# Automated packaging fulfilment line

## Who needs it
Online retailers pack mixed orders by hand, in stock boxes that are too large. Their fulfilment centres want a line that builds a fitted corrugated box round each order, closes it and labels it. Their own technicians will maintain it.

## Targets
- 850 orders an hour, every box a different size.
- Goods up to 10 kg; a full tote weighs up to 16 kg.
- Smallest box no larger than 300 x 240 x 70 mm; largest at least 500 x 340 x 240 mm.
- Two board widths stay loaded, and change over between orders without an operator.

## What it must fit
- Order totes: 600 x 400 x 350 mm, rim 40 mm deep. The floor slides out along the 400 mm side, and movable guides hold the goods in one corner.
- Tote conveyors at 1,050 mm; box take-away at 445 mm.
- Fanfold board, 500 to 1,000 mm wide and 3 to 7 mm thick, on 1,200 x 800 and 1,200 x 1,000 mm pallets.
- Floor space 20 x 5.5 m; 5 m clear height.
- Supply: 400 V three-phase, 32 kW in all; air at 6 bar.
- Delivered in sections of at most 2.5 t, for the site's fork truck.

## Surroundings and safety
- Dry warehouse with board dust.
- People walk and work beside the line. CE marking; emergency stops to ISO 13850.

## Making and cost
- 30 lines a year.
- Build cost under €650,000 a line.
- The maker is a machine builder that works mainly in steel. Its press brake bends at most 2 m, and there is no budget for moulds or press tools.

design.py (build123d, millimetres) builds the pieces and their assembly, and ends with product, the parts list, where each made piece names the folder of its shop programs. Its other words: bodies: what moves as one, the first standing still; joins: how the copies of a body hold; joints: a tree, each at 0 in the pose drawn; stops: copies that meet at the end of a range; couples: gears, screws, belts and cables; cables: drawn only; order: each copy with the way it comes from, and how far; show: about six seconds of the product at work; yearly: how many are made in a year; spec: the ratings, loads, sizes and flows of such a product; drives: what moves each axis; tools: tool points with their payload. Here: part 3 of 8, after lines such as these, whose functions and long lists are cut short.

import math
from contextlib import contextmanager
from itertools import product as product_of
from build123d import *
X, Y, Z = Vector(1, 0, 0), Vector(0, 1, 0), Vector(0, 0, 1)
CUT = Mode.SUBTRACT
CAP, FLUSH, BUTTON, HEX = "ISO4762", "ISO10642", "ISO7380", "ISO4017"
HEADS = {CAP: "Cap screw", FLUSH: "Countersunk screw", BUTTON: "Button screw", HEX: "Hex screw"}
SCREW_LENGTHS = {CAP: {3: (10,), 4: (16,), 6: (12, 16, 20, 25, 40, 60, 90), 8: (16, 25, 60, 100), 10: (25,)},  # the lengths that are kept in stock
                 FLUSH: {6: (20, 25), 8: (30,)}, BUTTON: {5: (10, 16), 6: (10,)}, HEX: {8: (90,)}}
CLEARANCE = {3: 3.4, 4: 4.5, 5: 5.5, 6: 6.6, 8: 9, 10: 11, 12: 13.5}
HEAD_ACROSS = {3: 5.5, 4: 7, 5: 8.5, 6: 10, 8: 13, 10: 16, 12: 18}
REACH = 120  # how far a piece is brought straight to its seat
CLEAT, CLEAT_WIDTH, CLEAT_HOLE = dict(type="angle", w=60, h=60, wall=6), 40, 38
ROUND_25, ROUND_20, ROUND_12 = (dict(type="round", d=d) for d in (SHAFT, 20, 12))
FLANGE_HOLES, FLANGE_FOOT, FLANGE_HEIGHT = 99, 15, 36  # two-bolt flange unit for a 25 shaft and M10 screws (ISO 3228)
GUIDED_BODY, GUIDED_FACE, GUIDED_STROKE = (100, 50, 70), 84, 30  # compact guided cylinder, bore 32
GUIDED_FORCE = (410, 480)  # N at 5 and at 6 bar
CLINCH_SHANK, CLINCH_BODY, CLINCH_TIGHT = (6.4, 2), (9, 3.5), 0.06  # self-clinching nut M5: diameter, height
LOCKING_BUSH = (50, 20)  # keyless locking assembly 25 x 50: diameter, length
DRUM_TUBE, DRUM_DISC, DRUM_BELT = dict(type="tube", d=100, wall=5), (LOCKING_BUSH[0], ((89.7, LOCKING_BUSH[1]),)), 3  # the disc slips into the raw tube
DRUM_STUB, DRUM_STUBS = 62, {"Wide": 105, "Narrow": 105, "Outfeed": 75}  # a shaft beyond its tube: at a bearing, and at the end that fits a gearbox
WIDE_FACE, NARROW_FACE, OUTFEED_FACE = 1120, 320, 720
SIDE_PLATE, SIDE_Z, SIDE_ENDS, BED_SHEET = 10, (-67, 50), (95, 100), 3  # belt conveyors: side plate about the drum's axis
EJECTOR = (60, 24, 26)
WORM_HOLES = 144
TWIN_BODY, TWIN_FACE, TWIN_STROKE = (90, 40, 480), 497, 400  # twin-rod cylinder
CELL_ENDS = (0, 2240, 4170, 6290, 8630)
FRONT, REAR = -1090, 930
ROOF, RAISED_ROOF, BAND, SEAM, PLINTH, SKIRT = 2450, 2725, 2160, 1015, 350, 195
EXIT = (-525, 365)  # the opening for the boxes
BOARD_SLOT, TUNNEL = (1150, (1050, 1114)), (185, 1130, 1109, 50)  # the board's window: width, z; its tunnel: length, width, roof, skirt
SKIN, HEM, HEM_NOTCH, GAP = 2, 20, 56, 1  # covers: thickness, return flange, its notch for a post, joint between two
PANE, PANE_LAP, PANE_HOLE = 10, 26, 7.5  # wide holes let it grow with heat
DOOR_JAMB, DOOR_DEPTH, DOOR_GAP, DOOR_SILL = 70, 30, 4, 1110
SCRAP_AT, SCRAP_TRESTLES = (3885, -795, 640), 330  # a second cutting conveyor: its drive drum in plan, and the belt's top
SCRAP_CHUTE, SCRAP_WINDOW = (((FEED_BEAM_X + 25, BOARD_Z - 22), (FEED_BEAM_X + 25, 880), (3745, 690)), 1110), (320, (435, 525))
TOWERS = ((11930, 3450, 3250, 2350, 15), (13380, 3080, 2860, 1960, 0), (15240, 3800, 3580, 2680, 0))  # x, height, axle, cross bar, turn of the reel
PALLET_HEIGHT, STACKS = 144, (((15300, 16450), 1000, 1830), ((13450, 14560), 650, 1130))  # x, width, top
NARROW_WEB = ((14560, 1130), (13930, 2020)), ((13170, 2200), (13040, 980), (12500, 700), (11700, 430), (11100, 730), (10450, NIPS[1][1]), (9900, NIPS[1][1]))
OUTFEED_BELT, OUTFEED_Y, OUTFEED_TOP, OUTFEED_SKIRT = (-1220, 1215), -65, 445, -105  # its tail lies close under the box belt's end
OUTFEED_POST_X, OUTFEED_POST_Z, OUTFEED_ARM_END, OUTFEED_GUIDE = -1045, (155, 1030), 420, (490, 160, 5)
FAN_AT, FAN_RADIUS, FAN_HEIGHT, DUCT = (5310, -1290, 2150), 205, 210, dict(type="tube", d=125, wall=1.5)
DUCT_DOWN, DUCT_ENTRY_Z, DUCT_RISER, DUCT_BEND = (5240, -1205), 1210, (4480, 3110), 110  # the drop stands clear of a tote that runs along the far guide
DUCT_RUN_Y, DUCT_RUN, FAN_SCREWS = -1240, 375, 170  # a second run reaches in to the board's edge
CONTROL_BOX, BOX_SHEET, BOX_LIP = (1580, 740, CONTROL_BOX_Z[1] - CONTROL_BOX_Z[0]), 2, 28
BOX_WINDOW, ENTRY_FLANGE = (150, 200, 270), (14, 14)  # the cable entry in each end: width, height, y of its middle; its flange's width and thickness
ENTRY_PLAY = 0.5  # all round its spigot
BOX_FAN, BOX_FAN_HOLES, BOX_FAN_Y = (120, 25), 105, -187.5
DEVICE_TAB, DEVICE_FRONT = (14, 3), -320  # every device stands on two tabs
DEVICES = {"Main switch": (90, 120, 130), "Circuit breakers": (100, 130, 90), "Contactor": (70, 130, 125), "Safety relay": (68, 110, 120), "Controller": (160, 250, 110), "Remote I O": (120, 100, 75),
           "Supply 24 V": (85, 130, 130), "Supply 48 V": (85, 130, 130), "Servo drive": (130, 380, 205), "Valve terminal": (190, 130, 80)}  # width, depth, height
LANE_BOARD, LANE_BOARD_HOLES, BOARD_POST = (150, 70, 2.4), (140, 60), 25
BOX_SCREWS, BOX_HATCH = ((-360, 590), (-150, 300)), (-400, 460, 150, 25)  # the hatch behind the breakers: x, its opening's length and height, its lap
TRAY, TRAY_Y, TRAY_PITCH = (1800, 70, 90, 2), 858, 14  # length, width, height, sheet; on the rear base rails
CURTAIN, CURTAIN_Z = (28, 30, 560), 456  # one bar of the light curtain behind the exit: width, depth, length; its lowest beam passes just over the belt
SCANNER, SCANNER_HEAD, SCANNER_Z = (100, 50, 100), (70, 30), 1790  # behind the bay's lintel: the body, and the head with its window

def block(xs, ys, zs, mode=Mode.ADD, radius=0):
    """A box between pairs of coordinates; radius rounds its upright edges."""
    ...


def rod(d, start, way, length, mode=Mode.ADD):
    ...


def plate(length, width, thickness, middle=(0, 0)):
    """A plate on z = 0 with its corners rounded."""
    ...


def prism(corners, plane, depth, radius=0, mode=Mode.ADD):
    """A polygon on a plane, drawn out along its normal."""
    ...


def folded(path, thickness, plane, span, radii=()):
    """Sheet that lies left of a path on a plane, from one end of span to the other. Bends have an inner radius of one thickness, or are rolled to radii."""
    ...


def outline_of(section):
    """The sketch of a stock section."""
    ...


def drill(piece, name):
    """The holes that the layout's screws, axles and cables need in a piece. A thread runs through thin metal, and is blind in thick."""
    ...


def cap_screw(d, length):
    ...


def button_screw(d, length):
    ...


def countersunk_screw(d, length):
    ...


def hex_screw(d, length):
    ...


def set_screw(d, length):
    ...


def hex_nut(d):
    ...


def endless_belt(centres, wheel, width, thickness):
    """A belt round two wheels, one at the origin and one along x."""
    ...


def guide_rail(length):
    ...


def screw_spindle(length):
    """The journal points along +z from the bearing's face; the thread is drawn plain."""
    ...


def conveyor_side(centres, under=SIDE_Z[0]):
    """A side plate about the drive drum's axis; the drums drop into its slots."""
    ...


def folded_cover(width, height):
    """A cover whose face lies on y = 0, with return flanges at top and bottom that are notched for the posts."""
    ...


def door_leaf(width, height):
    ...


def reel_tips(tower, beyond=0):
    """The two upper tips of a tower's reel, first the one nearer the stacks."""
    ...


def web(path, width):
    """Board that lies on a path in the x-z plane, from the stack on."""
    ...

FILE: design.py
def make_narrow_web():
    path = [*NARROW_WEB[0], *reel_tips(TOWERS[1], ROUND_12["d"]), *NARROW_WEB[1]]
    with BuildPart() as piece:
        web([(x - NARROW_WEB[0][0][0], z - NARROW_WEB[0][0][1]) for x, z in path], STACKS[1][1])
    return piece.part


def make_outfeed_side():
    with BuildPart() as piece:
        conveyor_side(OUTFEED_BELT[1], OUTFEED_SKIRT)
        block((OUTFEED_BELT[1] - 10, OUTFEED_BELT[1] + 2 * SIDE_ENDS[1]), (2 * OUTFEED_SKIRT, SIDE_Z[0]), (0, SIDE_PLATE), CUT, 10)  # clears the first cell's base
        drill(piece, "Outfeed side")
    return piece.part


def make_outfeed_bed():
    with BuildPart() as piece:
        plate(OUTFEED_BELT[1] - 140, OUTFEED_FACE - 20, BED_SHEET)
    return piece.part


def make_outfeed_guide():
    length, height, sheet = OUTFEED_GUIDE
    with BuildPart() as piece:
        folded([(-20, 0), (length, 0), (length + 80, -25)], sheet, Plane.XY, (0, height))
        drill(piece, "Outfeed guide")
    return piece.part


def make_fume_fan():
    x, y = DUCT_DOWN[0] - FAN_AT[0], DUCT_DOWN[1] - FAN_AT[1]
    with BuildPart() as piece:
        rod(2 * FAN_RADIUS - 20, (0, 0, 0), Z, FAN_HEIGHT)
        block((-360, 0), (-30, 130), (20, FAN_HEIGHT))
        block((-370, -360), (-50, 150), (0, FAN_HEIGHT + 15))
        block(both(150), (150, FRONT - FAN_AT[1]), (40, FAN_HEIGHT))
        block(both(190), (FRONT - FAN_AT[1] - 6, FRONT - FAN_AT[1]), (40, 400))
        for at in both(110):  # gussets of the wall bracket
            prism([(110, FAN_HEIGHT - 10), (FRONT - FAN_AT[1] - 3, FAN_HEIGHT - 10), (FRONT - FAN_AT[1] - 3, 390)], Plane.YZ.offset(at - 3), 6)
        rod(170, (0, 0, FAN_HEIGHT), Z, 12)  # the motor's flange, finned body and cowl
        rod(120, (0, 0, FAN_HEIGHT), Z, 170)
        with Locations((0, 0, FAN_HEIGHT + 65)), PolarLocations(62, 18):
            Box(18, 4, 110)
        rod(144, (0, 0, FAN_HEIGHT + 120), Z, 50)
        block((-30, 30), (-105, -60), (FAN_HEIGHT + 50, FAN_HEIGHT + 130))
        rod(2 * FAN_RADIUS - 26, (0, 0, 3), Z, FAN_HEIGHT - 6, CUT)
        rod(DUCT["d"], (x, y, 0), Z, 3, CUT)
        rod(DUCT["d"], (-370, DUCT_RUN_Y - FAN_AT[1], 120), X, 30, CUT)
        rod(DUCT["d"] - 6, (-370, DUCT_RUN_Y - FAN_AT[1], 120), X, 240, CUT)
        drill(piece, "Fume fan")
    return piece.part


def make_duct_elbow():
    with BuildPart() as piece:
        with BuildSketch(Plane.XZ):
            with Locations((DUCT_BEND, 0)):
                Circle(DUCT["d"] / 2)
                Circle(DUCT["d"] / 2 - DUCT["wall"], mode=CUT)
        revolve(axis=Axis.Z, revolution_arc=90)
    return piece.part

# ---------------------------------------------------------------- pieces: control boxes and electrics (inside the enclosure
def device(name, ribs=0):
    """A housing on two tabs; its sockets look along +y."""
    width, depth, height = DEVICES[name]
    block(both(width / 2), (0, depth), (0, height), radius=3)
    block(both(15), (-DEVICE_TAB[0], depth + DEVICE_TAB[0]), (0, DEVICE_TAB[1]))
    for x in spread(15 - width / 2, width / 2 - 15, ribs) if ribs else ():
        block(both(3, x), (20, depth - 20), (height - 6, height), CUT)


def make_cable_tray():
    length, width, height, sheet = TRAY
    with BuildPart() as piece:
        folded([(-width / 2, height / 2), (-width / 2, 0), (width / 2, 0), (width / 2, height / 2)], sheet, Plane.YZ, both(length / 2))
        drill(piece, "Cable tray")
    return piece.part


def make_control_box_shell():
    length, width, height = CONTROL_BOX
    half = width / 2
    with BuildPart() as piece:
        folded([(BOX_LIP - half, height), (-half, height), (-half, 0), (half, 0), (half, height), (half - BOX_LIP, height)], BOX_SHEET, Plane.YZ, both(length / 2))
        block(both(BOX_HATCH[1] / 2, BOX_HATCH[0]), both(BOX_SHEET, half), both(BOX_HATCH[2] / 2, height / 2), CUT)
        drill(piece, "Control box shell")
    return piece.part


def make_control_box_end():
    _, width, height = CONTROL_BOX
    with BuildPart() as piece:
        plate(width, height, BOX_SHEET)
        block(both(BOX_WINDOW[0] / 2, BOX_WINDOW[2]), both(BOX_WINDOW[1] / 2), (0, BOX_SHEET), CUT, 20)
        for y in range(-300, 101, 25):
            block(both(4, y), both(80), (0, BOX_SHEET), CUT, 3)
        drill(piece, "Control box end")
    return piece.part


def make_cable_entry():
    width, height, _ = BOX_WINDOW
    flange, thickness = ENTRY_FLANGE
    with BuildPart() as piece:
        block(both(width / 2 + flange), both(height / 2 + flange), (0, thickness), radius=26)
        block(both(width / 2 - ENTRY_PLAY), both(height / 2 - ENTRY_PLAY), (-BOX_SHEET, 0), radius=20)
        block(both(width / 2 - 4), both(height / 2 - 4), (-BOX_SHEET, thickness), CUT, 16)
        drill(piece, "Cable entry")
    return piece.part


def make_box_fan():
    across, depth = BOX_FAN
    with BuildPart() as piece:
        plate(across, across, depth)
        rod(across - 6, (0, 0, 0), Z, depth - 2, CUT)
        for x in range(-40, 41, 10):
            block(both(3, x), both(math.sqrt(54 ** 2 - x ** 2) - 4), (0, depth), CUT)
        drill(piece, "Box fan")
    return piece.part


def make_control_box_lid():
    with BuildPart() as piece:
        plate(*CONTROL_BOX[:2], BOX_SHEET)
        drill(piece, "Control box lid")
    return piece.part


def make_control_box_hatch():
    _, length, height, lap = BOX_HATCH
    with BuildPart() as piece:
        plate(length + 2 * lap, height + 2 * lap, BOX_SHEET)
        drill(piece, "Control box hatch")
    return piece.part


def make_main_switch():
    with BuildPart() as piece:
        device("Main switch")
        block(both(8), (30, 90), (DEVICES["Main switch"][2], DEVICES["Main switch"][2] + 30), radius=4)
        drill(piece, "Main switch")
    return piece.part


def make_circuit_breakers():
    with BuildPart() as piece:
        device("Circuit breakers", 5)
        drill(piece, "Circuit breakers")
    return piece.part


def make_contactor():
    with BuildPart() as piece:
        device("Contactor")
        drill(piece, "Contactor")
    return piece.part


def make_safety_relay():
    with BuildPart() as piece:
        device("Safety relay")
        drill(piece, "Safety relay")
    return piece.part


def make_controller():
    with BuildPart() as piece:
        device("Controller", 9)
        drill(piece, "Controller")
    return piece.part


def make_remote_i_o():
    with BuildPart() as piece:
        device("Remote I O")
        drill(piece, "Remote I O")
    return piece.part


def make_supply_24_v():
    with BuildPart() as piece:
        device("Supply 24 V", 5)
        drill(piece, "Supply 24 V")
    return piece.part


def make_supply_48_v():
    with BuildPart() as piece:
        device("Supply 48 V", 5)
        drill(piece, "Supply 48 V")
    return piece.part


def make_servo_drive():
    with BuildPart() as piece:
        device("Servo drive", 7)
        drill(piece, "Servo drive")
    return piece.part


def make_valve_terminal():
    with BuildPart() as piece:
        device("Valve terminal", 8)
        drill(piece, "Valve terminal")
    return piece.part


def make_door_switch():
    with BuildPart() as piece:
        block(both(22), both(45), (0, 30), radius=4)
        drill(piece, "Door switch")
    return piece.part


def make_light_curtain():
    """Its back lies on z = 0, with a tab at each end; the beams leave toward +y."""
    width, depth, length = CURTAIN
    with BuildPart() as piece:
        block(both(length / 2), both(width / 2), (0, 4))
        block(both(length / 2 - 20), both(width / 2), (0, depth))
        block(both(length / 2 - 30), (width / 2 - 1, width / 2), both(7, depth / 2), CUT)
        drill(piece, "Light curtain")
    return piece.part


def make_safety_scanner():
    """Its back lies on z = 0, with a tab behind the head; it sweeps the plane y = 0."""
    (length, width, depth), (across, high) = SCANNER, SCANNER_HEAD
    with BuildPart() as piece:
        block(both(length / 2), (-high / 2, high / 2 + width), (0, 4))
        block(both(length / 2), (high / 2, high / 2 + width), (0, depth), radius=6)
        rod(across, (0, high / 2, depth - across / 2 - 5), -Y, high)
        drill(piece, "Safety scanner")
    return piece.part


def make_board_post():
    with BuildPart() as piece:
        with BuildSketch():
            RegularPolygon(5.5 / 2, 6, major_radius=False)
        extrude(amount=BOARD_POST)
        drill(piece, "Board post")
    return piece.part


def make_lane_board():
    with BuildPart() as piece:
        block(both(LANE_BOARD[0] / 2), both(LANE_BOARD[1] / 2), (0, LANE_BOARD[2]))
        drill(piece, "Lane board")
    return piece.part


# ---------------------------------------------------------------- pieces: the cutting list
def make_closing_base_rail():
    section, length = CUT_LIST["Closing base rail"]
    with BuildPart() as piece:
        extrude(outline_of(section), amount=length)
        drill(piece, "Closing base rail")
    return piece.part


def make_base_bearer():
    section, length = CUT_LIST["Base bearer"]
    with BuildPart() as piece:
        extrude(outline_of(section), amount=length)
        drill(piece, "Base bearer")
    return piece.part


def make_post():
    section, length = CUT_LIST["Post"]
    with BuildPart() as piece:
        extrude(outline_of(section), amount=length)
        drill(piece, "Post")
    return piece.part


def make_closing_roof_rail():
    section, length = CUT_LIST["Closing roof rail"]
    with BuildPart() as piece:
        extrude(outline_of(section), amount=length)
        drill(piece, "Closing roof rail")
    return piece.part


def make_roof_cross():
    section, length = CUT_LIST["Roof cross"]
    with BuildPart() as piece:
        extrude(outline_of(section), amount=length)
        drill(piece, "Roof cross")
    return piece.part


def make_closing_roof_bar():
    section, length = CUT_LIST["Closing roof bar"]
    with BuildPart() as piece:
        extrude(outline_of(section), amount=length)
    return piece.part


def make_sleeper():
    section, length = CUT_LIST["Sleeper"]
    with BuildPart() as piece:
        extrude(outline_of(section), amount=length)
        drill(piece, "Sleeper")
    return piece.part


def make_closing_post():
    section, length = CUT_LIST["Closing post"]
    with BuildPart() as piece:
        extrude(outline_of(section), amount=length)
        drill(piece, "Closing post")
    return piece.part


def make_press_arm():
    section, length = CUT_LIST["Press arm"]
    with BuildPart() as piece:
        extrude(outline_of(section), amount=length)
    return piece.part


def make_melter_beam():
    section, length = CUT_LIST["Melter beam"]
    with BuildPart() as piece:
        extrude(outline_of(section), amount=length)
        drill(piece, "Melter beam")
    return piece.part


def make_forming_base_rail():
    section, length = CUT_LIST["Forming base rail"]
    with BuildPart() as piece:
        extrude(outline_of(section), amount=length)
        drill(piece, "Forming base rail")
    return piece.part


def make_bay_post():
    section, length = CUT_LIST["Bay post"]
    with BuildPart() as piece:
        extrude(outline_of(section), amount=length)
        drill(piece, "Bay post")
    return piece.part


def make_short_roof_rail():
    section, length = CUT_LIST["Short roof rail"]
    with BuildPart() as piece:
        extrude(outline_of(section), amount=length)
        drill(piece, "Short roof rail")
    return piece.part


def make_bay_roof_rail():
    section, length = CUT_LIST["Bay roof rail"]
    with BuildPart() as piece:
        extrude(outline_of(section), amount=length)
        drill(piece, "Bay roof rail")
    return piece.part


def make_bay_front_rail():
    section, length = CUT_LIST["Bay front rail"]
    with BuildPart() as piece:
        extrude(outline_of(section), amount=length)
        drill(piece, "Bay front rail")
    return piece.part


def make_forming_roof_bar():
    section, length = CUT_LIST["Forming roof bar"]
    with BuildPart() as piece:
        extrude(outline_of(section), amount=length)
    return piece.part


def make_gantry_post():
    section, length = CUT_LIST["Gantry post"]
    with BuildPart() as piece:
        extrude(outline_of(section), amount=length)
        drill(piece, "Gantry post")
    return piece.part


def make_spur_bearer():
    section, length = CUT_LIST["Spur bearer"]
    with BuildPart() as piece:
        extrude(outline_of(section), amount=length)
        drill(piece, "Spur bearer")
    return piece.part


def make_bay_post_tie():
    section, length = CUT_LIST["Bay post tie"]
    with BuildPart() as piece:
        extrude(outline_of(section), amount=length)
    return piece.part


def make_former_post():
    section, length = CUT_LIST["Former post"]
    with BuildPart() as piece:
        extrude(outline_of(section), amount=length)
        drill(piece, "Former post")
    return piece.part


def make_plotter_base_rail():
    section, length = CUT_LIST["Plotter base rail"]
    with BuildPart() as piece:
        extrude(outline_of(section), amount=length)
        drill(piece, "Plotter base rail")
    return piece.part


def make_tall_post():
    section, length = CUT_LIST["Tall post"]
    with BuildPart() as piece:
        extrude(outline_of(section), amount=length)
        drill(piece, "Tall post")
    return piece.part


def make_plotter_roof_rail():
    section, length = CUT_LIST["Plotter roof rail"]
    with BuildPart() as piece:
        extrude(outline_of(section), amount=length)
        drill(piece, "Plotter roof rail")
    return piece.part


def make_bed_post():
    section, length = CUT_LIST["Bed post"]
    with BuildPart() as piece:
        extrude(outline_of(section), amount=length)
    return piece.part


def make_bed_cross():
    section, length = CUT_LIST["Bed cross"]
    with BuildPart() as piece:
        extrude(outline_of(section), amount=length)
        drill(piece, "Bed cross")
    return piece.part


def make_bed_beam():
    section, length = CUT_LIST["Bed beam"]
    with BuildPart() as piece:
        extrude(outline_of(section), amount=length)
        drill(piece, "Bed beam")
    return piece.part


def make_rack_beam():
    section, length = CUT_LIST["Rack beam"]
    with BuildPart() as piece:
        extrude(outline_of(section), amount=length)
        drill(piece, "Rack beam")
    return piece.part


def make_laser_beam():
    section, length = CUT_LIST["Laser beam"]
    with BuildPart() as piece:
        extrude(outline_of(section), amount=length)
    return piece.part


def make_cutting_base_rail():
    section, length = CUT_LIST["Cutting base rail"]
    with BuildPart() as piece:
        extrude(outline_of(section), amount=length)
        drill(piece, "Cutting base rail")
    return piece.part


def make_cutting_roof_rail():
    section, length = CUT_LIST["Cutting roof rail"]
    with BuildPart() as piece:
        extrude(outline_of(section), amount=length)
        drill(piece, "Cutting roof rail")
    return piece.part


def make_door_rail():
    section, length = CUT_LIST["Door rail"]
    with BuildPart() as piece:
        extrude(outline_of(section), amount=length)
    return piece.part


def make_cross_cut_post():
    section, length = CUT_LIST["Cross cut post"]
    with BuildPart() as piece:
        extrude(outline_of(section), amount=length)
    return piece.part


def make_anvil_bar():
    section, length = CUT_LIST["Anvil bar"]
    with BuildPart() as piece:
        extrude(outline_of(section), amount=length)
        drill(piece, "Anvil bar")
    return piece.part


def make_short_post():
    section, length = CUT_LIST["Short post"]
    with BuildPart() as piece:
        extrude(outline_of(section), amount=length)
        drill(piece, "Short post")
    return piece.part


def make_narrow_conveyor_tie():
    section, length = CUT_LIST["Narrow conveyor tie"]
    with BuildPart() as piece:
        extrude(outline_of(section), amount=length)
        drill(piece, "Narrow conveyor tie")
    return piece.part


def make_narrow_drum_shaft():
    section, length = CUT_LIST["Narrow drum shaft"]
    with BuildPart() as piece:
        extrude(outline_of(section), amount=length)
    return piece.part


def make_narrow_drum_tube():
    section, length = CUT_LIST["Narrow drum tube"]
    with BuildPart() as piece:
        extrude(outline_of(section), amount=length)
    return piece.part


def make_wide_conveyor_tie():
    section, length = CUT_LIST["Wide conveyor tie"]
    with BuildPart() as piece:
        extrude(outline_of(section), amount=length)
        drill(piece, "Wide conveyor tie")
    return piece.part


def make_wide_drum_shaft():
    section, length = CUT_LIST["Wide drum shaft"]
    with BuildPart() as piece:
        extrude(outline_of(section), amount=length)
    return piece.part


def make_trough_drum_shaft():
    section, length = CUT_LIST["Trough drum shaft"]
    with BuildPart() as piece:
        extrude(outline_of(section), amount=length)
    return piece.part


def make_wide_drum_tube():
    section, length = CUT_LIST["Wide drum tube"]
    with BuildPart() as piece:
        extrude(outline_of(section), amount=length)
    return piece.part


def make_former_beam():
    section, length = CUT_LIST["Former beam"]
    with BuildPart() as piece:
        extrude(outline_of(section), amount=length)
        drill(piece, "Former beam")
    return piece.part


def make_former_bridge():
    section, length = CUT_LIST["Former bridge"]
    with BuildPart() as piece:
        extrude(outline_of(section), amount=length)
        drill(piece, "Former bridge")
    return piece.part


def make_cleat():
    section, length = CUT_LIST["Cleat"]
    with BuildPart() as piece:
        extrude(outline_of(section), amount=length)
        drill(piece, "Cleat")
    return piece.part


def make_gantry_beam():
    section, length = CUT_LIST["Gantry beam"]
    with BuildPart() as piece:
        extrude(outline_of(section), amount=length)
        drill(piece, "Gantry beam")
    return piece.part


def make_gantry_cross_beam():
    section, length = CUT_LIST["Gantry cross beam"]
    with BuildPart() as piece:
        extrude(outline_of(section), amount=length)
        drill(piece, "Gantry cross beam")
    return piece.part


def make_gantry_bridge():
    section, length = CUT_LIST["Gantry bridge"]
    with BuildPart() as piece:
        extrude(outline_of(section), amount=length)
        drill(piece, "Gantry bridge")
    return piece.part


def make_gantry_column():
    section, length = CUT_LIST["Gantry column"]
    with BuildPart() as piece:
        extrude(outline_of(section), amount=length)
        drill(piece, "Gantry column")
    return piece.part


def make_lane_leg():
    section, length = CUT_LIST["Lane leg"]
    with BuildPart() as piece:
        extrude(outline_of(section), amount=length)
        drill(piece, "Lane leg")
    return piece.part


def make_leg_tie():
    section, length = CUT_LIST["Leg tie"]
    with BuildPart() as piece:
        extrude(outline_of(section), amount=length)
        drill(piece, "Leg tie")
    return piece.part


def make_head_far_frame():
    section, length = CUT_LIST["Head far frame"]
    with BuildPart() as piece:
        extrude(outline_of(section), amount=length)
        drill(piece, "Head far frame")
    return piece.part


def make_head_near_frame():
    section, length = CUT_LIST["Head near frame"]
    with BuildPart() as piece:
        extrude(outline_of(section), amount=length)
        drill(piece, "Head near frame")
    return piece.part


def make_head_guide():
    section, length = CUT_LIST["Head guide"]
    with BuildPart() as piece:
        extrude(outline_of(section), amount=length)
        drill(piece, "Head guide")
    return piece.part


def make_gate_guide():
    section, length = CUT_LIST["Gate guide"]
    with BuildPart() as piece:
        extrude(outline_of(section), amount=length)
        drill(piece, "Gate guide")
    return piece.part


def make_inner_tail_far_frame():
    section, length = CUT_LIST["Inner tail far frame"]
    with BuildPart() as piece:
        extrude(outline_of(section), amount=length)
        drill(piece, "Inner tail far frame")
    return piece.part


def make_inner_tail_near_frame():
    section, length = CUT_LIST["Inner tail near frame"]
    with BuildPart() as piece:
        extrude(outline_of(section), amount=length)
        drill(piece, "Inner tail near frame")
    return piece.part


def make_inner_tail_guide():
    section, length = CUT_LIST["Inner tail guide"]
    with BuildPart() as piece:
        extrude(outline_of(section), amount=length)
        drill(piece, "Inner tail guide")
    return piece.part


def make_transfer_beam():
    section, length = CUT_LIST["Transfer beam"]
    with BuildPart() as piece:
        extrude(outline_of(section), amount=length)
        drill(piece, "Transfer beam")
    return piece.part


def make_transfer_shaft():
    section, length = CUT_LIST["Transfer shaft"]
    with BuildPart() as piece:
        extrude(outline_of(section), amount=length)
    return piece.part


def make_outer_tail_far_frame():
    section, length = CUT_LIST["Outer tail far frame"]
    with BuildPart() as piece:
        extrude(outline_of(section), amount=length)
        drill(piece, "Outer tail far frame")
    return piece.part


def make_outer_tail_near_frame():
    section, length = CUT_LIST["Outer tail near frame"]
    with BuildPart() as piece:
        extrude(outline_of(section), amount=length)
        drill(piece, "Outer tail near frame")
    return piece.part


def make_outer_tail_guide():
    section, length = CUT_LIST["Outer tail guide"]
    with BuildPart() as piece:
        extrude(outline_of(section), amount=length)
        drill(piece, "Outer tail guide")
    return piece.part


def make_return_spur_frame():
    section, length = CUT_LIST["Return spur frame"]
    with BuildPart() as piece:
        extrude(outline_of(section), amount=length)
        drill(piece, "Return spur frame")
    return piece.part


def make_spur_guide():
    section, length = CUT_LIST["Spur guide"]
    with BuildPart() as piece:
        extrude(outline_of(section), amount=length)
        drill(piece, "Spur guide")
    return piece.part


def make_infeed_spur_frame():
    section, length = CUT_LIST["Infeed spur frame"]
    with BuildPart() as piece:
        extrude(outline_of(section), amount=length)
        drill(piece, "Infeed spur frame")
    return piece.part


def make_tote_stop():
    section, length = CUT_LIST["Tote stop"]
    with BuildPart() as piece:
        extrude(outline_of(section), amount=length)
        drill(piece, "Tote stop")
    return piece.part


def make_lane_fascia():
    section, length = CUT_LIST["Lane fascia"]
    with BuildPart() as piece:
        extrude(outline_of(section), amount=length)
        drill(piece, "Lane fascia")
    return piece.part


def make_lane_end_rail():
    section, length = CUT_LIST["Lane end rail"]
    with BuildPart() as piece:
        extrude(outline_of(section), amount=length)
        drill(piece, "Lane end rail")
    return piece.part


def make_arch_post():
    section, length = CUT_LIST["Arch post"]
    with BuildPart() as piece:
        extrude(outline_of(section), amount=length)
        drill(piece, "Arch post")
    return piece.part


def make_arch_lintel():
    section, length = CUT_LIST["Arch lintel"]
    with BuildPart() as piece:
        extrude(outline_of(section), amount=length)
        drill(piece, "Arch lintel")
    return piece.part


def make_cabinet_rail():
    section, length = CUT_LIST["Cabinet rail"]
    with BuildPart() as piece:
        extrude(outline_of(section), amount=length)
        drill(piece, "Cabinet rail")
    return piece.part


def make_outfeed_sole():
    section, length = CUT_LIST["Outfeed sole"]
    with BuildPart() as piece:
        extrude(outline_of(section), amount=length)
        drill(piece, "Outfeed sole")
    return piece.part


def make_outfeed_leg():
    section, length = CUT_LIST["Outfeed leg"]
    with BuildPart() as piece:
        extrude(outline_of(section), amount=length)
    return piece.part


def make_outfeed_head():
    section, length = CUT_LIST["Outfeed head"]
    with BuildPart() as piece:
        extrude(outline_of(section), amount=length)
        drill(piece, "Outfeed head")
    return piece.part


def make_outfeed_conveyor_tie():
    section, length = CUT_LIST["Outfeed conveyor tie"]
    with BuildPart() as piece:
        extrude(outline_of(section), amount=length)
        drill(piece, "Outfeed conveyor tie")
    return piece.part


def make_outfeed_drum_shaft():
    section, length = CUT_LIST["Outfeed drum shaft"]
    with BuildPart() as piece:
        extrude(outline_of(section), amount=length)
    return piece.part


def make_outfeed_drum_tube():
    section, length = CUT_LIST["Outfeed drum tube"]
    with BuildPart() as piece:
        extrude(outline_of(section), amount=length)
    return piece.part


def make_outfeed_arm():
    section, length = CUT_LIST["Outfeed arm"]
    with BuildPart() as piece:
        extrude(outline_of(section), amount=length)
        drill(piece, "Outfeed arm")
    return piece.part


def make_outfeed_rail():
    section, length = CUT_LIST["Outfeed rail"]
    with BuildPart() as piece:
        extrude(outline_of(section), amount=length)
        drill(piece, "Outfeed rail")
    return piece.part


def make_infeed_base_rail():
    section, length = CUT_LIST["Infeed base rail"]
    with BuildPart() as piece:
        extrude(outline_of(section), amount=length)
    return piece.part


def make_infeed_base_end():
    section, length = CUT_LIST["Infeed base end"]
    with BuildPart() as piece:
        extrude(outline_of(section), amount=length)
        drill(piece, "Infeed base end")
    return piece.part


def make_infeed_post():
    section, length = CUT_LIST["Infeed post"]
    with BuildPart() as piece:
        extrude(outline_of(section), amount=length)
        drill(piece, "Infeed post")
    return piece.part


def make_infeed_rail():
    section, length = CUT_LIST["Infeed rail"]
    with BuildPart() as piece:
        extrude(outline_of(section), amount=length)
        drill(piece, "Infeed rail")
    return piece.part


def make_tower_cross():
    section, length = CUT_LIST["Tower cross"]
    with BuildPart() as piece:
        extrude(outline_of(section), amount=length)
    return piece.part


def make_trough_bar():
    section, length = CUT_LIST["Trough bar"]
    with BuildPart() as piece:
        extrude(outline_of(section), amount=length)
        drill(piece, "Trough bar")
    return piece.part


def make_chute_bar():
    section, length = CUT_LIST["Chute bar"]
    with BuildPart() as piece:
        extrude(outline_of(section), amount=length)
        drill(piece, "Chute bar")
    return piece.part


def make_trough_base_rail():
    section, length = CUT_LIST["Trough base rail"]
    with BuildPart() as piece:
        extrude(outline_of(section), amount=length)
    return piece.part


def make_trough_base_cross():
    section, length = CUT_LIST["Trough base cross"]
    with BuildPart() as piece:
        extrude(outline_of(section), amount=length)
        drill(piece, "Trough base cross")
    return piece.part


def make_tower_1_post():
    section, length = CUT_LIST["Tower 1 post"]
    with BuildPart() as piece:
        extrude(outline_of(section), amount=length)
        drill(piece, "Tower 1 post")
    return piece.part


def make_guide_arm():
    section, length = CUT_LIST["Guide arm"]
    with BuildPart() as piece:
        extrude(outline_of(section), amount=length)
        drill(piece, "Guide arm")
    return piece.part


def make_tower_2_post():
    section, length = CUT_LIST["Tower 2 post"]
    with BuildPart() as piece:
        extrude(outline_of(section), amount=length)
        drill(piece, "Tower 2 post")
    return piece.part


def make_tower_3_post():
    section, length = CUT_LIST["Tower 3 post"]
    with BuildPart() as piece:
        extrude(outline_of(section), amount=length)
        drill(piece, "Tower 3 post")
    return piece.part


def make_tower_tie_1():
    section, length = CUT_LIST["Tower tie 1"]
    with BuildPart() as piece:
        extrude(outline_of(section), amount=length)
        drill(piece, "Tower tie 1")
    return piece.part


def make_tower_tie_2():
    section, length = CUT_LIST["Tower tie 2"]
    with BuildPart() as piece:
        extrude(outline_of(section), amount=length)
        drill(piece, "Tower tie 2")
    return piece.part


def make_tower_stub():
    section, length = CUT_LIST["Tower stub"]
    with BuildPart() as piece:
        extrude(outline_of(section), amount=length)
    return piece.part


def make_tower_outrigger():
    section, length = CUT_LIST["Tower outrigger"]
    with BuildPart() as piece:
        extrude(outline_of(section), amount=length)
    return piece.part


def make_reel_rod():
    section, length = CUT_LIST["Reel rod"]
    with BuildPart() as piece:
        extrude(outline_of(section), amount=length)
    return piece.part


def make_reel_axle():
    section, length = CUT_LIST["Reel axle"]
    with BuildPart() as piece:
        extrude(outline_of(section), amount=length)
    return piece.part


def make_mast_rod_post():
    section, length = CUT_LIST["Mast rod post"]
    with BuildPart() as piece:
        extrude(outline_of(section), amount=length)
        drill(piece, "Mast rod post")
    return piece.part


def make_guide_rod():
    section, length = CUT_LIST["Guide rod"]
    with BuildPart() as piece:
        extrude(outline_of(section), amount=length)
        drill(piece, "Guide rod")
    return piece.part


def make_duct_run():
    section, length = CUT_LIST["Duct run"]
    with BuildPart() as piece:
        extrude(outline_of(section), amount=length)
    return piece.part


def make_duct_riser():
    section, length = CUT_LIST["Duct riser"]
    with BuildPart() as piece:
        extrude(outline_of(section), amount=length)
    return piece.part


def make_duct_drop():
    section, length = CUT_LIST["Duct drop"]
    with BuildPart() as piece:
        extrude(outline_of(section), amount=length)
    return piece.part


def make_closing_door_rail():
    section, length = CUT_LIST["Closing door rail"]
    with BuildPart() as piece:
        extrude(outline_of(section), amount=length)
    return piece.part


def make_forming_door_rail():
    section, length = CUT_LIST["Forming door rail"]
    with BuildPart() as piece:
        extrude(outline_of(section), amount=length)
    return piece.part


def make_feed_beam():
    section, length = CUT_LIST["Feed beam"]
    with BuildPart() as piece:
        extrude(outline_of(section), amount=length)
        drill(piece, "Feed beam")
    return piece.part


def make_bay_stay():
    section, length = CUT_LIST["Bay stay"]
    with BuildPart() as piece:
        extrude(outline_of(section), amount=length)
        drill(piece, "Bay stay")
    return piece.part


# ---------------------------------------------------------------- pieces: sheet covers and standard parts, by size
def make_cutting_belt():
    with BuildPart() as piece:
        _, centres, wheel, width, thickness, *_ = SIZED["Cutting belt"]
        endless_belt(centres, wheel, width, thickness)
    return piece.part


def make_plotter_belt():
    with BuildPart() as piece:
        _, centres, wheel, width, thickness, *_ = SIZED["Plotter belt"]
        endless_belt(centres, wheel, width, thickness)
    return piece.part


def make_ball_screw_720():
    _, length = SIZED["Ball screw 720"]
    with BuildPart() as piece:
        screw_spindle(length)
    return piece.part


def make_ball_screw_785():
    _, length = SIZED["Ball screw 785"]
    with BuildPart() as piece:
        screw_spindle(length)
    return piece.part


def make_box_belt():
    with BuildPart() as piece:
        _, centres, wheel, width, thickness, *_ = SIZED["Box belt"]
        endless_belt(centres, wheel, width, thickness)
    return piece.part


def make_traverse_belt():
    with BuildPart() as piece:
        _, centres, wheel, width, thickness, *_ = SIZED["Traverse belt"]
        endless_belt(centres, wheel, width, thickness)
    return piece.part


def make_travel_belt():
    with BuildPart() as piece:
        _, centres, wheel, width, thickness, *_ = SIZED["Travel belt"]
        endless_belt(centres, wheel, width, thickness)
    return piece.part


def make_closing_plinth():
    _, width, height = SIZED["Closing plinth"]
    with BuildPart() as piece:
        folded_cover(width, height)
        drill(piece, "Closing plinth")
    return piece.part


def make_closing_lower_panel():
    _, width, height = SIZED["Closing lower panel"]
    with BuildPart() as piece:
        folded_cover(width, height)
        drill(piece, "Closing lower panel")
    return piece.part


def make_closing_upper_panel():
    _, width, height = SIZED["Closing upper panel"]
    with BuildPart() as piece:
        folded_cover(width, height)
        drill(piece, "Closing upper panel")
    return piece.part


def make_closing_band():
    _, width, height = SIZED["Closing band"]
    with BuildPart() as piece:
        folded_cover(width, height)
        drill(piece, "Closing band")
    return piece.part


def make_forming_plinth():
    _, width, height = SIZED["Forming plinth"]
    with BuildPart() as piece:
        folded_cover(width, height)
        drill(piece, "Forming plinth")
    return piece.part


def make_forming_lower_panel():
    _, width, height = SIZED["Forming lower panel"]
    with BuildPart() as piece:
        folded_cover(width, height)
        drill(piece, "Forming lower panel")
    return piece.part


def make_forming_band():
    _, width, height = SIZED["Forming band"]
    with BuildPart() as piece:
        folded_cover(width, height)
        drill(piece, "Forming band")
    return piece.part


def make_narrow_panel():
    _, width, height = SIZED["Narrow panel"]
    with BuildPart() as piece:
        folded_cover(width, height)
        drill(piece, "Narrow panel")
    return piece.part


def make_narrow_band():
    _, width, height = SIZED["Narrow band"]
    with BuildPart() as piece:
        folded_cover(width, height)
        drill(piece, "Narrow band")
    return piece.part


def make_plotter_plinth():
    _, width, height = SIZED["Plotter plinth"]
    with BuildPart() as piece:
        folded_cover(width, height)
        drill(piece, "Plotter plinth")
    return piece.part


def make_plotter_lower_panel():
    _, width, height = SIZED["Plotter lower panel"]
    with BuildPart() as piece:
        folded_cover(width, height)
        drill(piece, "Plotter lower panel")
    return piece.part


def make_plotter_band():
    _, width, height = SIZED["Plotter band"]
    with BuildPart() as piece:
        folded_cover(width, height)
        drill(piece, "Plotter band")
    return piece.part


def make_duct_panel():
    _, width, height = SIZED["Duct panel"]
    with BuildPart() as piece:
        folded_cover(width, height)
        drill(piece, "Duct panel")
    return piece.part


def make_cutting_plinth():
    _, width, height = SIZED["Cutting plinth"]
    with BuildPart() as piece:
        folded_cover(width, height)
        drill(piece, "Cutting plinth")
    return piece.part


def make_cutting_lower_panel():
    _, width, height = SIZED["Cutting lower panel"]
    with BuildPart() as piece:
        folded_cover(width, height)
        drill(piece, "Cutting lower panel")
    return piece.part


def make_cutting_upper_panel():
    _, width, height = SIZED["Cutting upper panel"]
    with BuildPart() as piece:
        folded_cover(width, height)
        drill(piece, "Cutting upper panel")
    return piece.part


def make_cutting_band():
    _, width, height = SIZED["Cutting band"]
    with BuildPart() as piece:
        folded_cover(width, height)
        drill(piece, "Cutting band")
    return piece.part


def make_end_band():
    _, width, height = SIZED["End band"]
    with BuildPart() as piece:
        folded_cover(width, height)
        drill(piece, "End band")
    return piece.part


def make_exit_panel():
    _, width, height = SIZED["Exit panel"]
    with BuildPart() as piece:
        folded_cover(width, height)
        for x in both((EXIT[1] - EXIT[0]) / 2 + 25):  # the lower flange is notched for the exit's posts
            block(both(HEM_NOTCH / 2, x), (-1, HEM + 1), both(2 * SKIN + 1), CUT)
        drill(piece, "Exit panel")
    return piece.part


def make_exit_side_panel():
    _, width, height = SIZED["Exit side panel"]
    with BuildPart() as piece:
        folded_cover(width, height)
        drill(piece, "Exit side panel")
    return piece.part


def make_exit_plinth():
    _, width, height = SIZED["Exit plinth"]
    with BuildPart() as piece:
        folded_cover(width, height)
        drill(piece, "Exit plinth")
    return piece.part


def make_entry_panel():
    _, width, height = SIZED["Entry panel"]
    across, zs = BOARD_SLOT
    with BuildPart() as piece:
        folded_cover(width, height)
        block(both(across / 2, -(NEAR + FAR) / 2), (-1, SKIN + 1), [z - SEAM for z in zs], CUT)
        drill(piece, "Entry panel")
    return piece.part


def make_forming_sill_panel():
    _, width, height = SIZED["Forming sill panel"]
    length, zs = SCRAP_WINDOW
    with BuildPart() as piece:
        folded_cover(width, height)
        block(both(length / 2, sum(CELL_ENDS[1:3]) / 2 - SCRAP_AT[0]), (-1, SKIN + 1), [z - PLINTH for z in zs], CUT)
        drill(piece, "Forming sill panel")
    return piece.part


def make_entry_sill_panel():
    _, width, height = SIZED["Entry sill panel"]
    with BuildPart() as piece:
        folded_cover(width, height)
        drill(piece, "Entry sill panel")
    return piece.part


def make_end_plinth():
    _, width, height = SIZED["End plinth"]
    with BuildPart() as piece:
        folded_cover(width, height)
        drill(piece, "End plinth")
    return piece.part


def make_raised_end_band():
    _, width, height = SIZED["Raised end band"]
    with BuildPart() as piece:
        folded_cover(width, height)
        drill(piece, "Raised end band")
    return piece.part


def make_bay_left_panel():
    _, width, height = SIZED["Bay left panel"]
    with BuildPart() as piece:
        folded_cover(width, height)
        drill(piece, "Bay left panel")
    return piece.part


def make_bay_side_band():
    _, width, height = SIZED["Bay side band"]
    with BuildPart() as piece:
        folded_cover(width, height)
        drill(piece, "Bay side band")
    return piece.part


def make_bay_right_panel():
    _, width, height = SIZED["Bay right panel"]
    with BuildPart() as piece:
        folded_cover(width, height)
        drill(piece, "Bay right panel")
    return piece.part


def make_bay_front_panel():
    _, width, height = SIZED["Bay front panel"]
    with BuildPart() as piece:
        folded_cover(width, height)
        drill(piece, "Bay front panel")
    return piece.part


def make_bay_front_band():
    _, width, height = SIZED["Bay front band"]
    with BuildPart() as piece:
        folded_cover(width, height)
        drill(piece, "Bay front band")
    return piece.part


def make_exit_pane():
    _, length, width = SIZED["Exit pane"]
    with BuildPart() as piece:
        plate(length, width, PANE)
        drill(piece, "Exit pane")
    return piece.part


def make_press_pane():
    _, length, width = SIZED["Press pane"]
    with BuildPart() as piece:
        plate(length, width, PANE)
        drill(piece, "Press pane")
    return piece.part


def make_forming_pane():
    _, length, width = SIZED["Forming pane"]
    with BuildPart() as piece:
        plate(length, width, PANE)
        drill(piece, "Forming pane")
    return piece.part


def make_plotter_pane():
    _, length, width = SIZED["Plotter pane"]
    with BuildPart() as piece:
        plate(length, width, PANE)
        drill(piece, "Plotter pane")
    return piece.part


def make_cutting_pane():
    _, length, width = SIZED["Cutting pane"]
    with BuildPart() as piece:
        plate(length, width, PANE)
        drill(piece, "Cutting pane")
    return piece.part


def make_transfer_belt():
    with BuildPart() as piece:
        _, centres, wheel, width, thickness, *_ = SIZED["Transfer belt"]
        endless_belt(centres, wheel, width, thickness)
    return piece.part


def make_outfeed_belt():
    with BuildPart() as piece:
        _, centres, wheel, width, thickness, *_ = SIZED["Outfeed belt"]
        endless_belt(centres, wheel, width, thickness)
    return piece.part


def make_button_screw_m5x10():
    return button_screw(5, 10)


def make_button_screw_m5x16():
    return button_screw(5, 16)


def make_button_screw_m6x10():
    return button_screw(6, 10)


def make_cap_screw_m10x25():
    return cap_screw(10, 25)


def make_cap_screw_m3x10():
    return cap_screw(3, 10)


def make_cap_screw_m4x16():
    return cap_screw(4, 16)


def make_cap_screw_m6x12():
    return cap_screw(6, 12)


def make_cap_screw_m6x16():
    return cap_screw(6, 16)


def make_cap_screw_m6x20():
    return cap_screw(6, 20)


def make_cap_screw_m6x25():
    return cap_screw(6, 25)


def make_cap_screw_m6x40():
    return cap_screw(6, 40)


def make_cap_screw_m6x60():
    return cap_screw(6, 60)


def make_cap_screw_m6x90():
    return cap_screw(6, 90)


def make_cap_screw_m8x100():
    return cap_screw(8, 100)


def make_cap_screw_m8x16():
    return cap_screw(8, 16)


def make_cap_screw_m8x25():
    return cap_screw(8, 25)


def make_cap_screw_m8x60():
    return cap_screw(8, 60)


def make_countersunk_screw_m6x20():
    return countersunk_screw(6, 20)


def make_countersunk_screw_m6x25():
    return countersunk_screw(6, 25)


def make_countersunk_screw_m8x30():
    return countersunk_screw(8, 30)


def make_nut_m12():
    return hex_nut(12)


def make_nut_m20():
    return hex_nut(20)


def make_nut_m5():
    return hex_nut(5)


def make_nut_m8():
    return hex_nut(8)


def make_set_screw_m6x12():
    return set_screw(6, 12)


def make_hex_screw_m8x90():
    return hex_screw(8, 90)


def make_laser_wall_panel():
    with BuildPart() as piece:
        _, width, height = SIZED["Laser wall panel"]
        folded_cover(width, height)
        drill(piece, "Laser wall panel")
    return piece.part


def make_closing_sill_panel():
    with BuildPart() as piece:
        _, width, height = SIZED["Closing sill panel"]
        folded_cover(width, height)
        drill(piece, "Closing sill panel")
    return piece.part


def make_closing_door():
    with BuildPart() as piece:
        _, width, height = SIZED["Closing door"]
        door_leaf(width, height)
        drill(piece, "Closing door")
    return piece.part


def make_door_jamb():
    with BuildPart() as piece:
        _, height = SIZED["Door jamb"]
        plate(DOOR_JAMB, height, SKIN)
        drill(piece, "Door jamb")
    return piece.part


def make_forming_door():
    with BuildPart() as piece:
        _, width, height = SIZED["Forming door"]
        door_leaf(width, height)
        drill(piece, "Forming door")
    return piece.part


def make_plotter_sill_panel():
    with BuildPart() as piece:
        _, width, height = SIZED["Plotter sill panel"]
        folded_cover(width, height)
        drill(piece, "Plotter sill panel")
    return piece.part


def make_plotter_door():
    with BuildPart() as piece:
        _, width, height = SIZED["Plotter door"]
        door_leaf(width, height)
        drill(piece, "Plotter door")
    return piece.part


def make_door():
    with BuildPart() as piece:
        _, width, height = SIZED["Door"]
        door_leaf(width, height)
        drill(piece, "Door")
    return piece.part


def make_zone_belt_125():
    with BuildPart() as piece:
        _, centres, wheel, width, thickness, *_ = SIZED["Zone belt 125"]
        endless_belt(centres, wheel, width, thickness)
    return piece.part


def make_zone_belt_62():
    with BuildPart() as piece:
        _, centres, wheel, width, thickness, *_ = SIZED["Zone belt 62"]
        endless_belt(centres, wheel, width, thickness)
    return piece.part


def make_rail_920():
    with BuildPart() as piece:
        _, length = SIZED["Rail 920"]
        guide_rail(length)
        drill(piece, "Rail 920")
    return piece.part


def make_rail_280():
    with BuildPart() as piece:
        _, length = SIZED["Rail 280"]
        guide_rail(length)
        drill(piece, "Rail 280")
    return piece.part


def make_rail_1920():
    with BuildPart() as piece:
        _, length = SIZED["Rail 1920"]
        guide_rail(length)
        drill(piece, "Rail 1920")
    return piece.part


# ---------------------------------------------------------------- placing, fastening, jointing
PLACES, CUT_LIST, SIZED, HOLES, DRILLED, BODIES = {}, {}, {}, {}, {}, {"frame": []}
JOINS, JOINTS, COUPLES, DRIVES, STOPS, CABLES, ORDER = [], [], [], [], [], [], []
HERE, MOVING, WELDMENT = [Location()], ["frame"], []


def pose(at=(0, 0, 0), up=Z, along=None):
    """A place whose z looks along up, and whose x runs along along."""
    return Location(Plane(Vector(at), along or (Y if abs(up.X) > 0.9 else X), up))


@contextmanager
def station(at=(0, 0, 0), up=Z, along=None):
    """What follows is laid out about this place."""
    HERE.append(HERE[-1] * pose(at, up, along))
    yield
    HERE.pop()


@contextmanager
def riding(body):
    """What follows moves with this body."""
    MOVING.append(body)
    yield
    MOVING.pop()


def point(at, place=None):
    return [round(v, 3) + 0.0 for v in ((place or HERE[-1]) * Pos(Vector(at))).position]


def heading(way, place=None):
    return [round(b - a, 3) / 1000 + 0.0 for a, b in zip(point((0, 0, 0), place), point(Vector(way) * 1000, place))]


def place_of(copy):
    piece, _, number = copy.rpartition("-")
    return PLACES[piece][int(number) - 1]


def body_of(copy):
    return next(name for name, members in BODIES.items() if copy in members)


@contextmanager
def about(copy):
    """What follows is laid out in a copy's own coordinates."""
    HERE.append(place_of(copy))
    yield
    HERE.pop()


def lay(piece, at=(0, 0, 0), up=Z, along=None, body=None):
    """One more copy of a piece; gives its name."""
    PLACES.setdefault(piece, []).append(HERE[-1] * pose(at, up, along))
    copy = f"{piece}-{len(PLACES[piece])}"
    BODIES.setdefault(body or MOVING[-1], []).append(copy)
    return copy


def step(copies, way, travel=REACH):
    ORDER.append({"put": list(copies), "from": heading(way), "travel": travel})


def onward(*legs):
    """The last step's way out goes on round a corner."""
    last = ORDER.pop()
    ORDER.append({"put": last["put"], "path": [[v * last["travel"] for v in last["from"]], *map(heading, legs)]})


def put(piece, at=(0, 0, 0), up=Z, along=None, way=None, travel=REACH, body=None):
    """A copy and its step of assembly; it comes from the side that it faces, or from way."""
    copy = lay(piece, at, up, along, body)
    step([copy], way or up, travel)
    return copy


def join(kind, copy, *others):
    JOINS.extend([copy, other, kind] for other in others)
    return copy

def bar(piece, section, start, end, along=None, way=Z, travel=REACH):
    """A sawn length from start to end; it goes on the cutting list."""
    run = Vector(end) - Vector(start)
    cut = (section, round(run.length, 1))
    assert CUT_LIST.setdefault(piece, cut) == cut, piece
    return put(piece, start, run.normalized(), along, way, travel)


def member(piece, section, start, end, along=None, way=Z, travel=REACH):
    """A bar of the weldment in hand, MIG-welded to each one that it meets."""
    copy = bar(piece, section, start, end, along, way, travel)
    w, h = section["w"] / 2, section["h"] / 2
    corners = [point(c, place_of(copy)) for c in ((-w, -h, 0), (w, h, CUT_LIST[piece][1]))]
    room = [sorted(pair) for pair in zip(*corners)]
    for other, taken in WELDMENT:
        shared = sorted(min(a[1], b[1]) - max(a[0], b[0]) for a, b in zip(room, taken))
        if shared[0] > -0.01 and shared[1] > 15:
            join("weld", copy, other)
    WELDMENT.append((copy, room))
    return copy


def hole(copy, at, way, d, depth, kind="plain"):
    """A hole in a copy's piece that starts at at, on a face that looks along way."""
    back = place_of(copy).inverse() * HERE[-1]
    entry = (tuple(round(v, 2) + 0.0 for v in point(at, back)), tuple(round(v, 4) + 0.0 for v in heading(way, back)), d, round(depth, 2), kind)
    known = HOLES.setdefault(copy.rpartition("-")[0], [])
    same = [e for e in known if math.dist(entry[0], e[0]) < 0.05 and math.dist(entry[1], e[1]) < 0.01 and entry[2] == e[2]]
    known[:] = [e for e in known if e not in same] + [max([entry, *same], key=lambda e: e[3])]


def screw(d, spots, way, grip, through, into=None, head=CAP, bite=None, sunk=0, travel=0, wide=0):
    """Screws whose heads bear at spots and look along way. They clamp grip of the copies in through, and go into a tapped copy, or else a nut."""
    length = next(n for n in SCREW_LENGTHS[head][d] if n >= grip + (bite or 1.25 * d))
    body = body_of(into or through[0])
    screws, nuts = [], []
    for spot in map(Vector, spots):
        screws.append(lay(f"{HEADS[head]} M{d}x{length}", spot, way, body=body))
        for copy in through:
            hole(copy, spot, way, wide or CLEARANCE[d], grip, "sunk" if head == FLUSH and copy == through[0] else "plain")
        if sunk:
            hole(through[0], spot + way * sunk, way, 1.5 * d + 1.5, sunk, "pocket")
        if into:
            hole(into, spot - way * grip, way, d, length - grip, "tapped")
        else:
            nuts.append(lay(f"Nut M{d}", spot - way * grip, -way, body=body))
    step(screws, way, travel or length + sunk + 5)
    if nuts:
        step(nuts, -way, travel or 60)
    return screws


def screw_inside(d, spots, way, tube, into, bite=None, head=CAP, before=(), wide=0):
    """Screws that clamp one wall of a tube, so that they don't crush it. spots lie on that wall's outer face; the driver passes the wall opposite, and the tubes in before."""
    section, _ = CUT_LIST[tube.rpartition("-")[0]]
    wall, deep = section["wall"], section["w" if abs(Vector(heading(X, place_of(tube))).dot(Vector(heading(way)))) > 0.9 else "h"]
    reach = deep + sum(CUT_LIST[other.rpartition("-")[0]][0]["h"] for other in before)
    for spot in map(Vector, spots):
        hole(tube, spot + way * deep, way, HEAD_ACROSS[d] + 2, wall)
        for other in before:
            hole(other, spot + way * reach, way, HEAD_ACROSS[d] + 2, reach - deep)
    return screw(d, [Vector(spot) + way * wall for spot in spots], way, wall, [tube], into, head, bite, travel=reach + 50, wide=wide)


def grid(xs, ys, zs):
    """All the points of these coordinates; a single number stands for itself."""
    return list(product_of(*(v if isinstance(v, (tuple, list, range)) else (v,) for v in (xs, ys, zs))))


def both(half, middle=0):
    return middle - half, middle + half


def spread(first, last, count):
    return [round(first + k * (last - first) / (count - 1), 1) for k in range(count)]


def joint(name, kind, at, axis, span=None, on=None, **words):
    """A joint, and the body of the same name that it moves."""
    JOINTS.append({"name": name, "type": kind, "on": on or MOVING[-1], "moves": name, "at": point(at), "axis": heading(axis), **({"range": list(span)} if span else {}), **words})
    return name


def range_of(name):
    return next(j["range"] for j in JOINTS if j["name"] == name)


def drive(name, by, rated, peak, speed, **words):
    DRIVES.append({"joint": name, "by": list(by), "rated": rated, "peak": peak, "speed": speed, **words})


def couple(follows, leads, between, **words):
    COUPLES.append({"follows": follows, "drive": leads, "between": list(between), **words})


def sized(piece, *sizes):
    """A piece of a family, in these sizes."""
    assert SIZED.setdefault(piece, sizes) == sizes, piece
    return piece


def unit(fixed, moving, body, at, up=Z, along=None, way=None, travel=REACH, out=0):
    """The fixed and the moving part of a bought unit, fitted as one."""
    pair = lay(fixed, at, up, along), lay(moving, Vector(at) + up * out, up, along, body)
    step(pair, way or up, travel)
    return pair


def belt(piece, words, colour, first, second, axis, wheel, width, thickness):
    """An endless belt, laid round two wheels of one size."""
    run = Vector(second) - Vector(first)
    copy = lay(sized(piece, "belt", round(run.length, 1), wheel, width, thickness, words, colour), first, axis, run.normalized())
    ORDER.append({"put": [copy], "in_place": "wound"})
    return copy


def grub(hub, at, way, shaft, outside, d=6, length=12):
    """A set screw in a hub of that outside diameter, whose tip bears on the shaft through at."""
    hole(hub, Vector(at) + way * (outside / 2), way, d, outside / 2, "tapped")
    return put(f"Set screw M{d}x{length}", Vector(at) + way * (shaft / 2 + length), way, travel=outside / 2 + 5, body=body_of(hub))


def copies(piece, shape):
    return [place * shape for place in PLACES[piece]]


@contextmanager
def bench(name, way, travel=REACH):
    """What follows is built aside, and then fitted as one."""
    first = len(ORDER)
    yield
    ORDER[first:] = [{"group": name, "steps": ORDER[first:]}]
    step([f"@{name}"], way, travel)


# ---------------------------------------------------------------- layout: parts that several stations share
LATER, SOCKETS = [], {}


def finish_later():
    """What waits until a weldment is welded and painted."""
    while LATER:
        LATER.pop(0)()


def levelling_foot(piece, d, x, y, underside):
    """A foot in a tapped plate, locked by a nut under it."""
    put(f"Nut M{d}", (x, y, underside), -Z, travel=30)
    put(piece, (x, y, 0), way=-Z, travel=110)


def clinch_nuts(sheet, spots, way):
    """Nuts pressed into a thin sheet from its face that looks along way."""
    for spot in spots:
        hole(sheet, spot, way, *CLINCH_SHANK)
    return [join("press", put("Clinch nut", spot, way, travel=10), sheet) for spot in spots]


def on_clinch_nuts(lid, thickness, nuts):
    for nut in nuts:
        with about(nut):
            screw(5, [(0, 0, -CLINCH_SHANK[1] - thickness)], -Z, thickness, [lid], nut, BUTTON)


def cleat(floor, wall, corner, up, out, travel=40, bite=12):
    """An angle in the corner between two copies: the floor's face looks up, the wall's looks out."""
    corner, across = Vector(corner), out.cross(up) * (CLEAT_WIDTH / 2)
    angle = bar("Cleat", CLEAT, corner - across, corner + across, out, way=(up + out).normalized(), travel=travel)
    screw(6, [corner + out * CLEAT_HOLE + up * CLEAT["wall"]], up, CLEAT["wall"], [angle], floor, bite=bite)
    screw(6, [corner + up * CLEAT_HOLE + out * CLEAT["wall"]], out, CLEAT["wall"], [angle], wall, bite=bite, travel=0.8 * travel)
    return angle


def flange_bearing(seat, body, shaft, at, out, along):
    """A flange unit on the face of seat, clamped to the shaft."""
    housing, insert = unit("Flange housing", "Flange insert", body, at, out, along)
    screw(10, [Vector(at) + out * FLANGE_FOOT + along * s for s in both(FLANGE_HOLES / 2)], out, FLANGE_FOOT, [housing], seat, bite=10)
    join("clamp", insert, shaft)


def board_eye(name, seat, at, out, looks, sheet=0):
    """A photo-eye, taught to see the board itself, on a face of seat that looks out; a thin sheet is screwed to it from behind."""
    eye = SOCKETS[name] = put("Photo-eye", at, out, looks, travel=40)
    with about(eye):
        if sheet:
            screw(4, grid(-1, both(6), -sheet), -Z, sheet, [seat], eye, bite=12)
        else:
            screw(4, grid(both(10), 0, 12), Z, 12, [eye], seat, bite=4)


def ejector(name, seat, at, out, along):
    copy = SOCKETS[name] = put("Ejector", at, out, along, travel=40)
    screw(4, [Vector(at) + out * 9 + along * s for s in both(22)], out, 9, [copy], seat, bite=7, sunk=EJECTOR[2] - 9)


def guided_unit(name, seat, at, push, out, extended=0):
    """A guided cylinder whose back end is at at, on a face of seat that looks out; its slide is drawn so far extended."""
    _, depth, length = GUIDED_BODY
    across = out.cross(push)
    pair = unit("Guided cylinder", "Guided slide", name, at, push, across, way=out, travel=60, out=extended)
    screw(6, [Vector(at) + out * depth + push * (length / 2) + across * s for s in both(19)], out, depth, pair[:1], seat, bite=9)
    return pair


def guided_cylinder(name, seat, at, push, out, extended=0):
    """A slide that one guided cylinder moves; gives its moving part."""
    joint(name, "slide", Vector(at) + out * (GUIDED_BODY[1] / 2), push, (0, GUIDED_STROKE - extended))
    pair = guided_unit(name, seat, at, push, out, extended)
    drive(name, pair, *GUIDED_FORCE, 400)
    SOCKETS[name] = pair[0]
    return pair[1]


def twin_cylinder(name, seat, at, push, out, force=(490, 590), **words):
    _, depth, length = TWIN_BODY
    joint(name, "slide", Vector(at) + out * (depth / 2), push, (0, TWIN_STROKE), **words)
    pair = unit("Twin cylinder", "Twin rods", name, at, push, out.cross(push), way=out, travel=60)
    screw(6, [Vector(at) + out * (depth - 8) + push * s for s in (60, 170, 280, length - 90)], out, depth - 8, pair[:1], seat, sunk=8)
    drive(name, pair, *force, 800)
    SOCKETS[name] = pair[0]
    return pair[1]


def small_drive(seat, name, shaft, at, out, along):
    """The 48 V gear motor, which also carries its end of the shaft."""
    pair = unit("Small gear motor", "Small gear hub", name, at, out, along)
    screw(10, [Vector(at) + out * FLANGE_FOOT + along * s for s in both(FLANGE_HOLES / 2)], out, FLANGE_FOOT, pair[:1], seat, bite=10)
    join("clamp", pair[1], shaft)
    drive(name, pair, 8, 16, 600)
    SOCKETS[name] = pair[0]


def worm_drive(seat, name, shaft, at, out, along):
    """The blue worm gearbox with its servo hanging under it; it also carries its end of the shaft."""
    parts = lay("Worm gearbox", at, out, along), lay("Worm hub", at, out, along, name), lay("Worm servo", at, out, along)
    step(parts, out, 95)
    onward(Z * 140)
    screw(10, [Vector(at) + out * FLANGE_FOOT + along * s for s in both(WORM_HOLES / 2)], out, FLANGE_FOOT, parts[:1], seat, bite=10)
    join("clamp", parts[1], shaft)
    drive(name, parts[:2], 38, 110, 1800)
    SOCKETS[name] = parts[2]


def drum(name, kind, face, at, driven_side=1, sleeve=False, spare=0):
    """A tube TIG-welded on two discs, which locking bushes clamp to an unwelded shaft; it lies along y, and drops in from above. Gives its shaft and its face.
    spare: how much further out its bearings stand, as they do in the trough. With driven_side 0, the shaft stands out alike at both ends."""
    at = Vector(at)
    joint(name, "hinge", at, Y)
    ends = both((face + DRUM_STUBS[kind] + DRUM_STUB) / 2 + spare, driven_side * (DRUM_STUBS[kind] - DRUM_STUB) / 2)[::driven_side or 1]
    seats = [(at + out * (face / 2 - LOCKING_BUSH[1]), out) for out in (-Y, Y)]
    with riding(name), bench(f"{name} drum", Z, 200):
        tube = bar(f"{kind} drum tube", DRUM_TUBE, at - Y * (face / 2), at + Y * (face / 2))
        discs = [join("weld", put("Drum disc", *seat), tube) for seat in seats]
        shaft = bar(f"{'Trough' if spare else kind} drum shaft", ROUND_25, at + Y * ends[0], at + Y * ends[1], way=Y, travel=face + spare + 120)
        for seat, disc in zip(seats, discs):
            join("clamp", put("Locking bush", *seat, travel=spare + 140), shaft, disc)
        if sleeve:
            tube = join("glue", put("Nip sleeve", at, Y, travel=face + spare + 120), tube)
    return shaft, tube
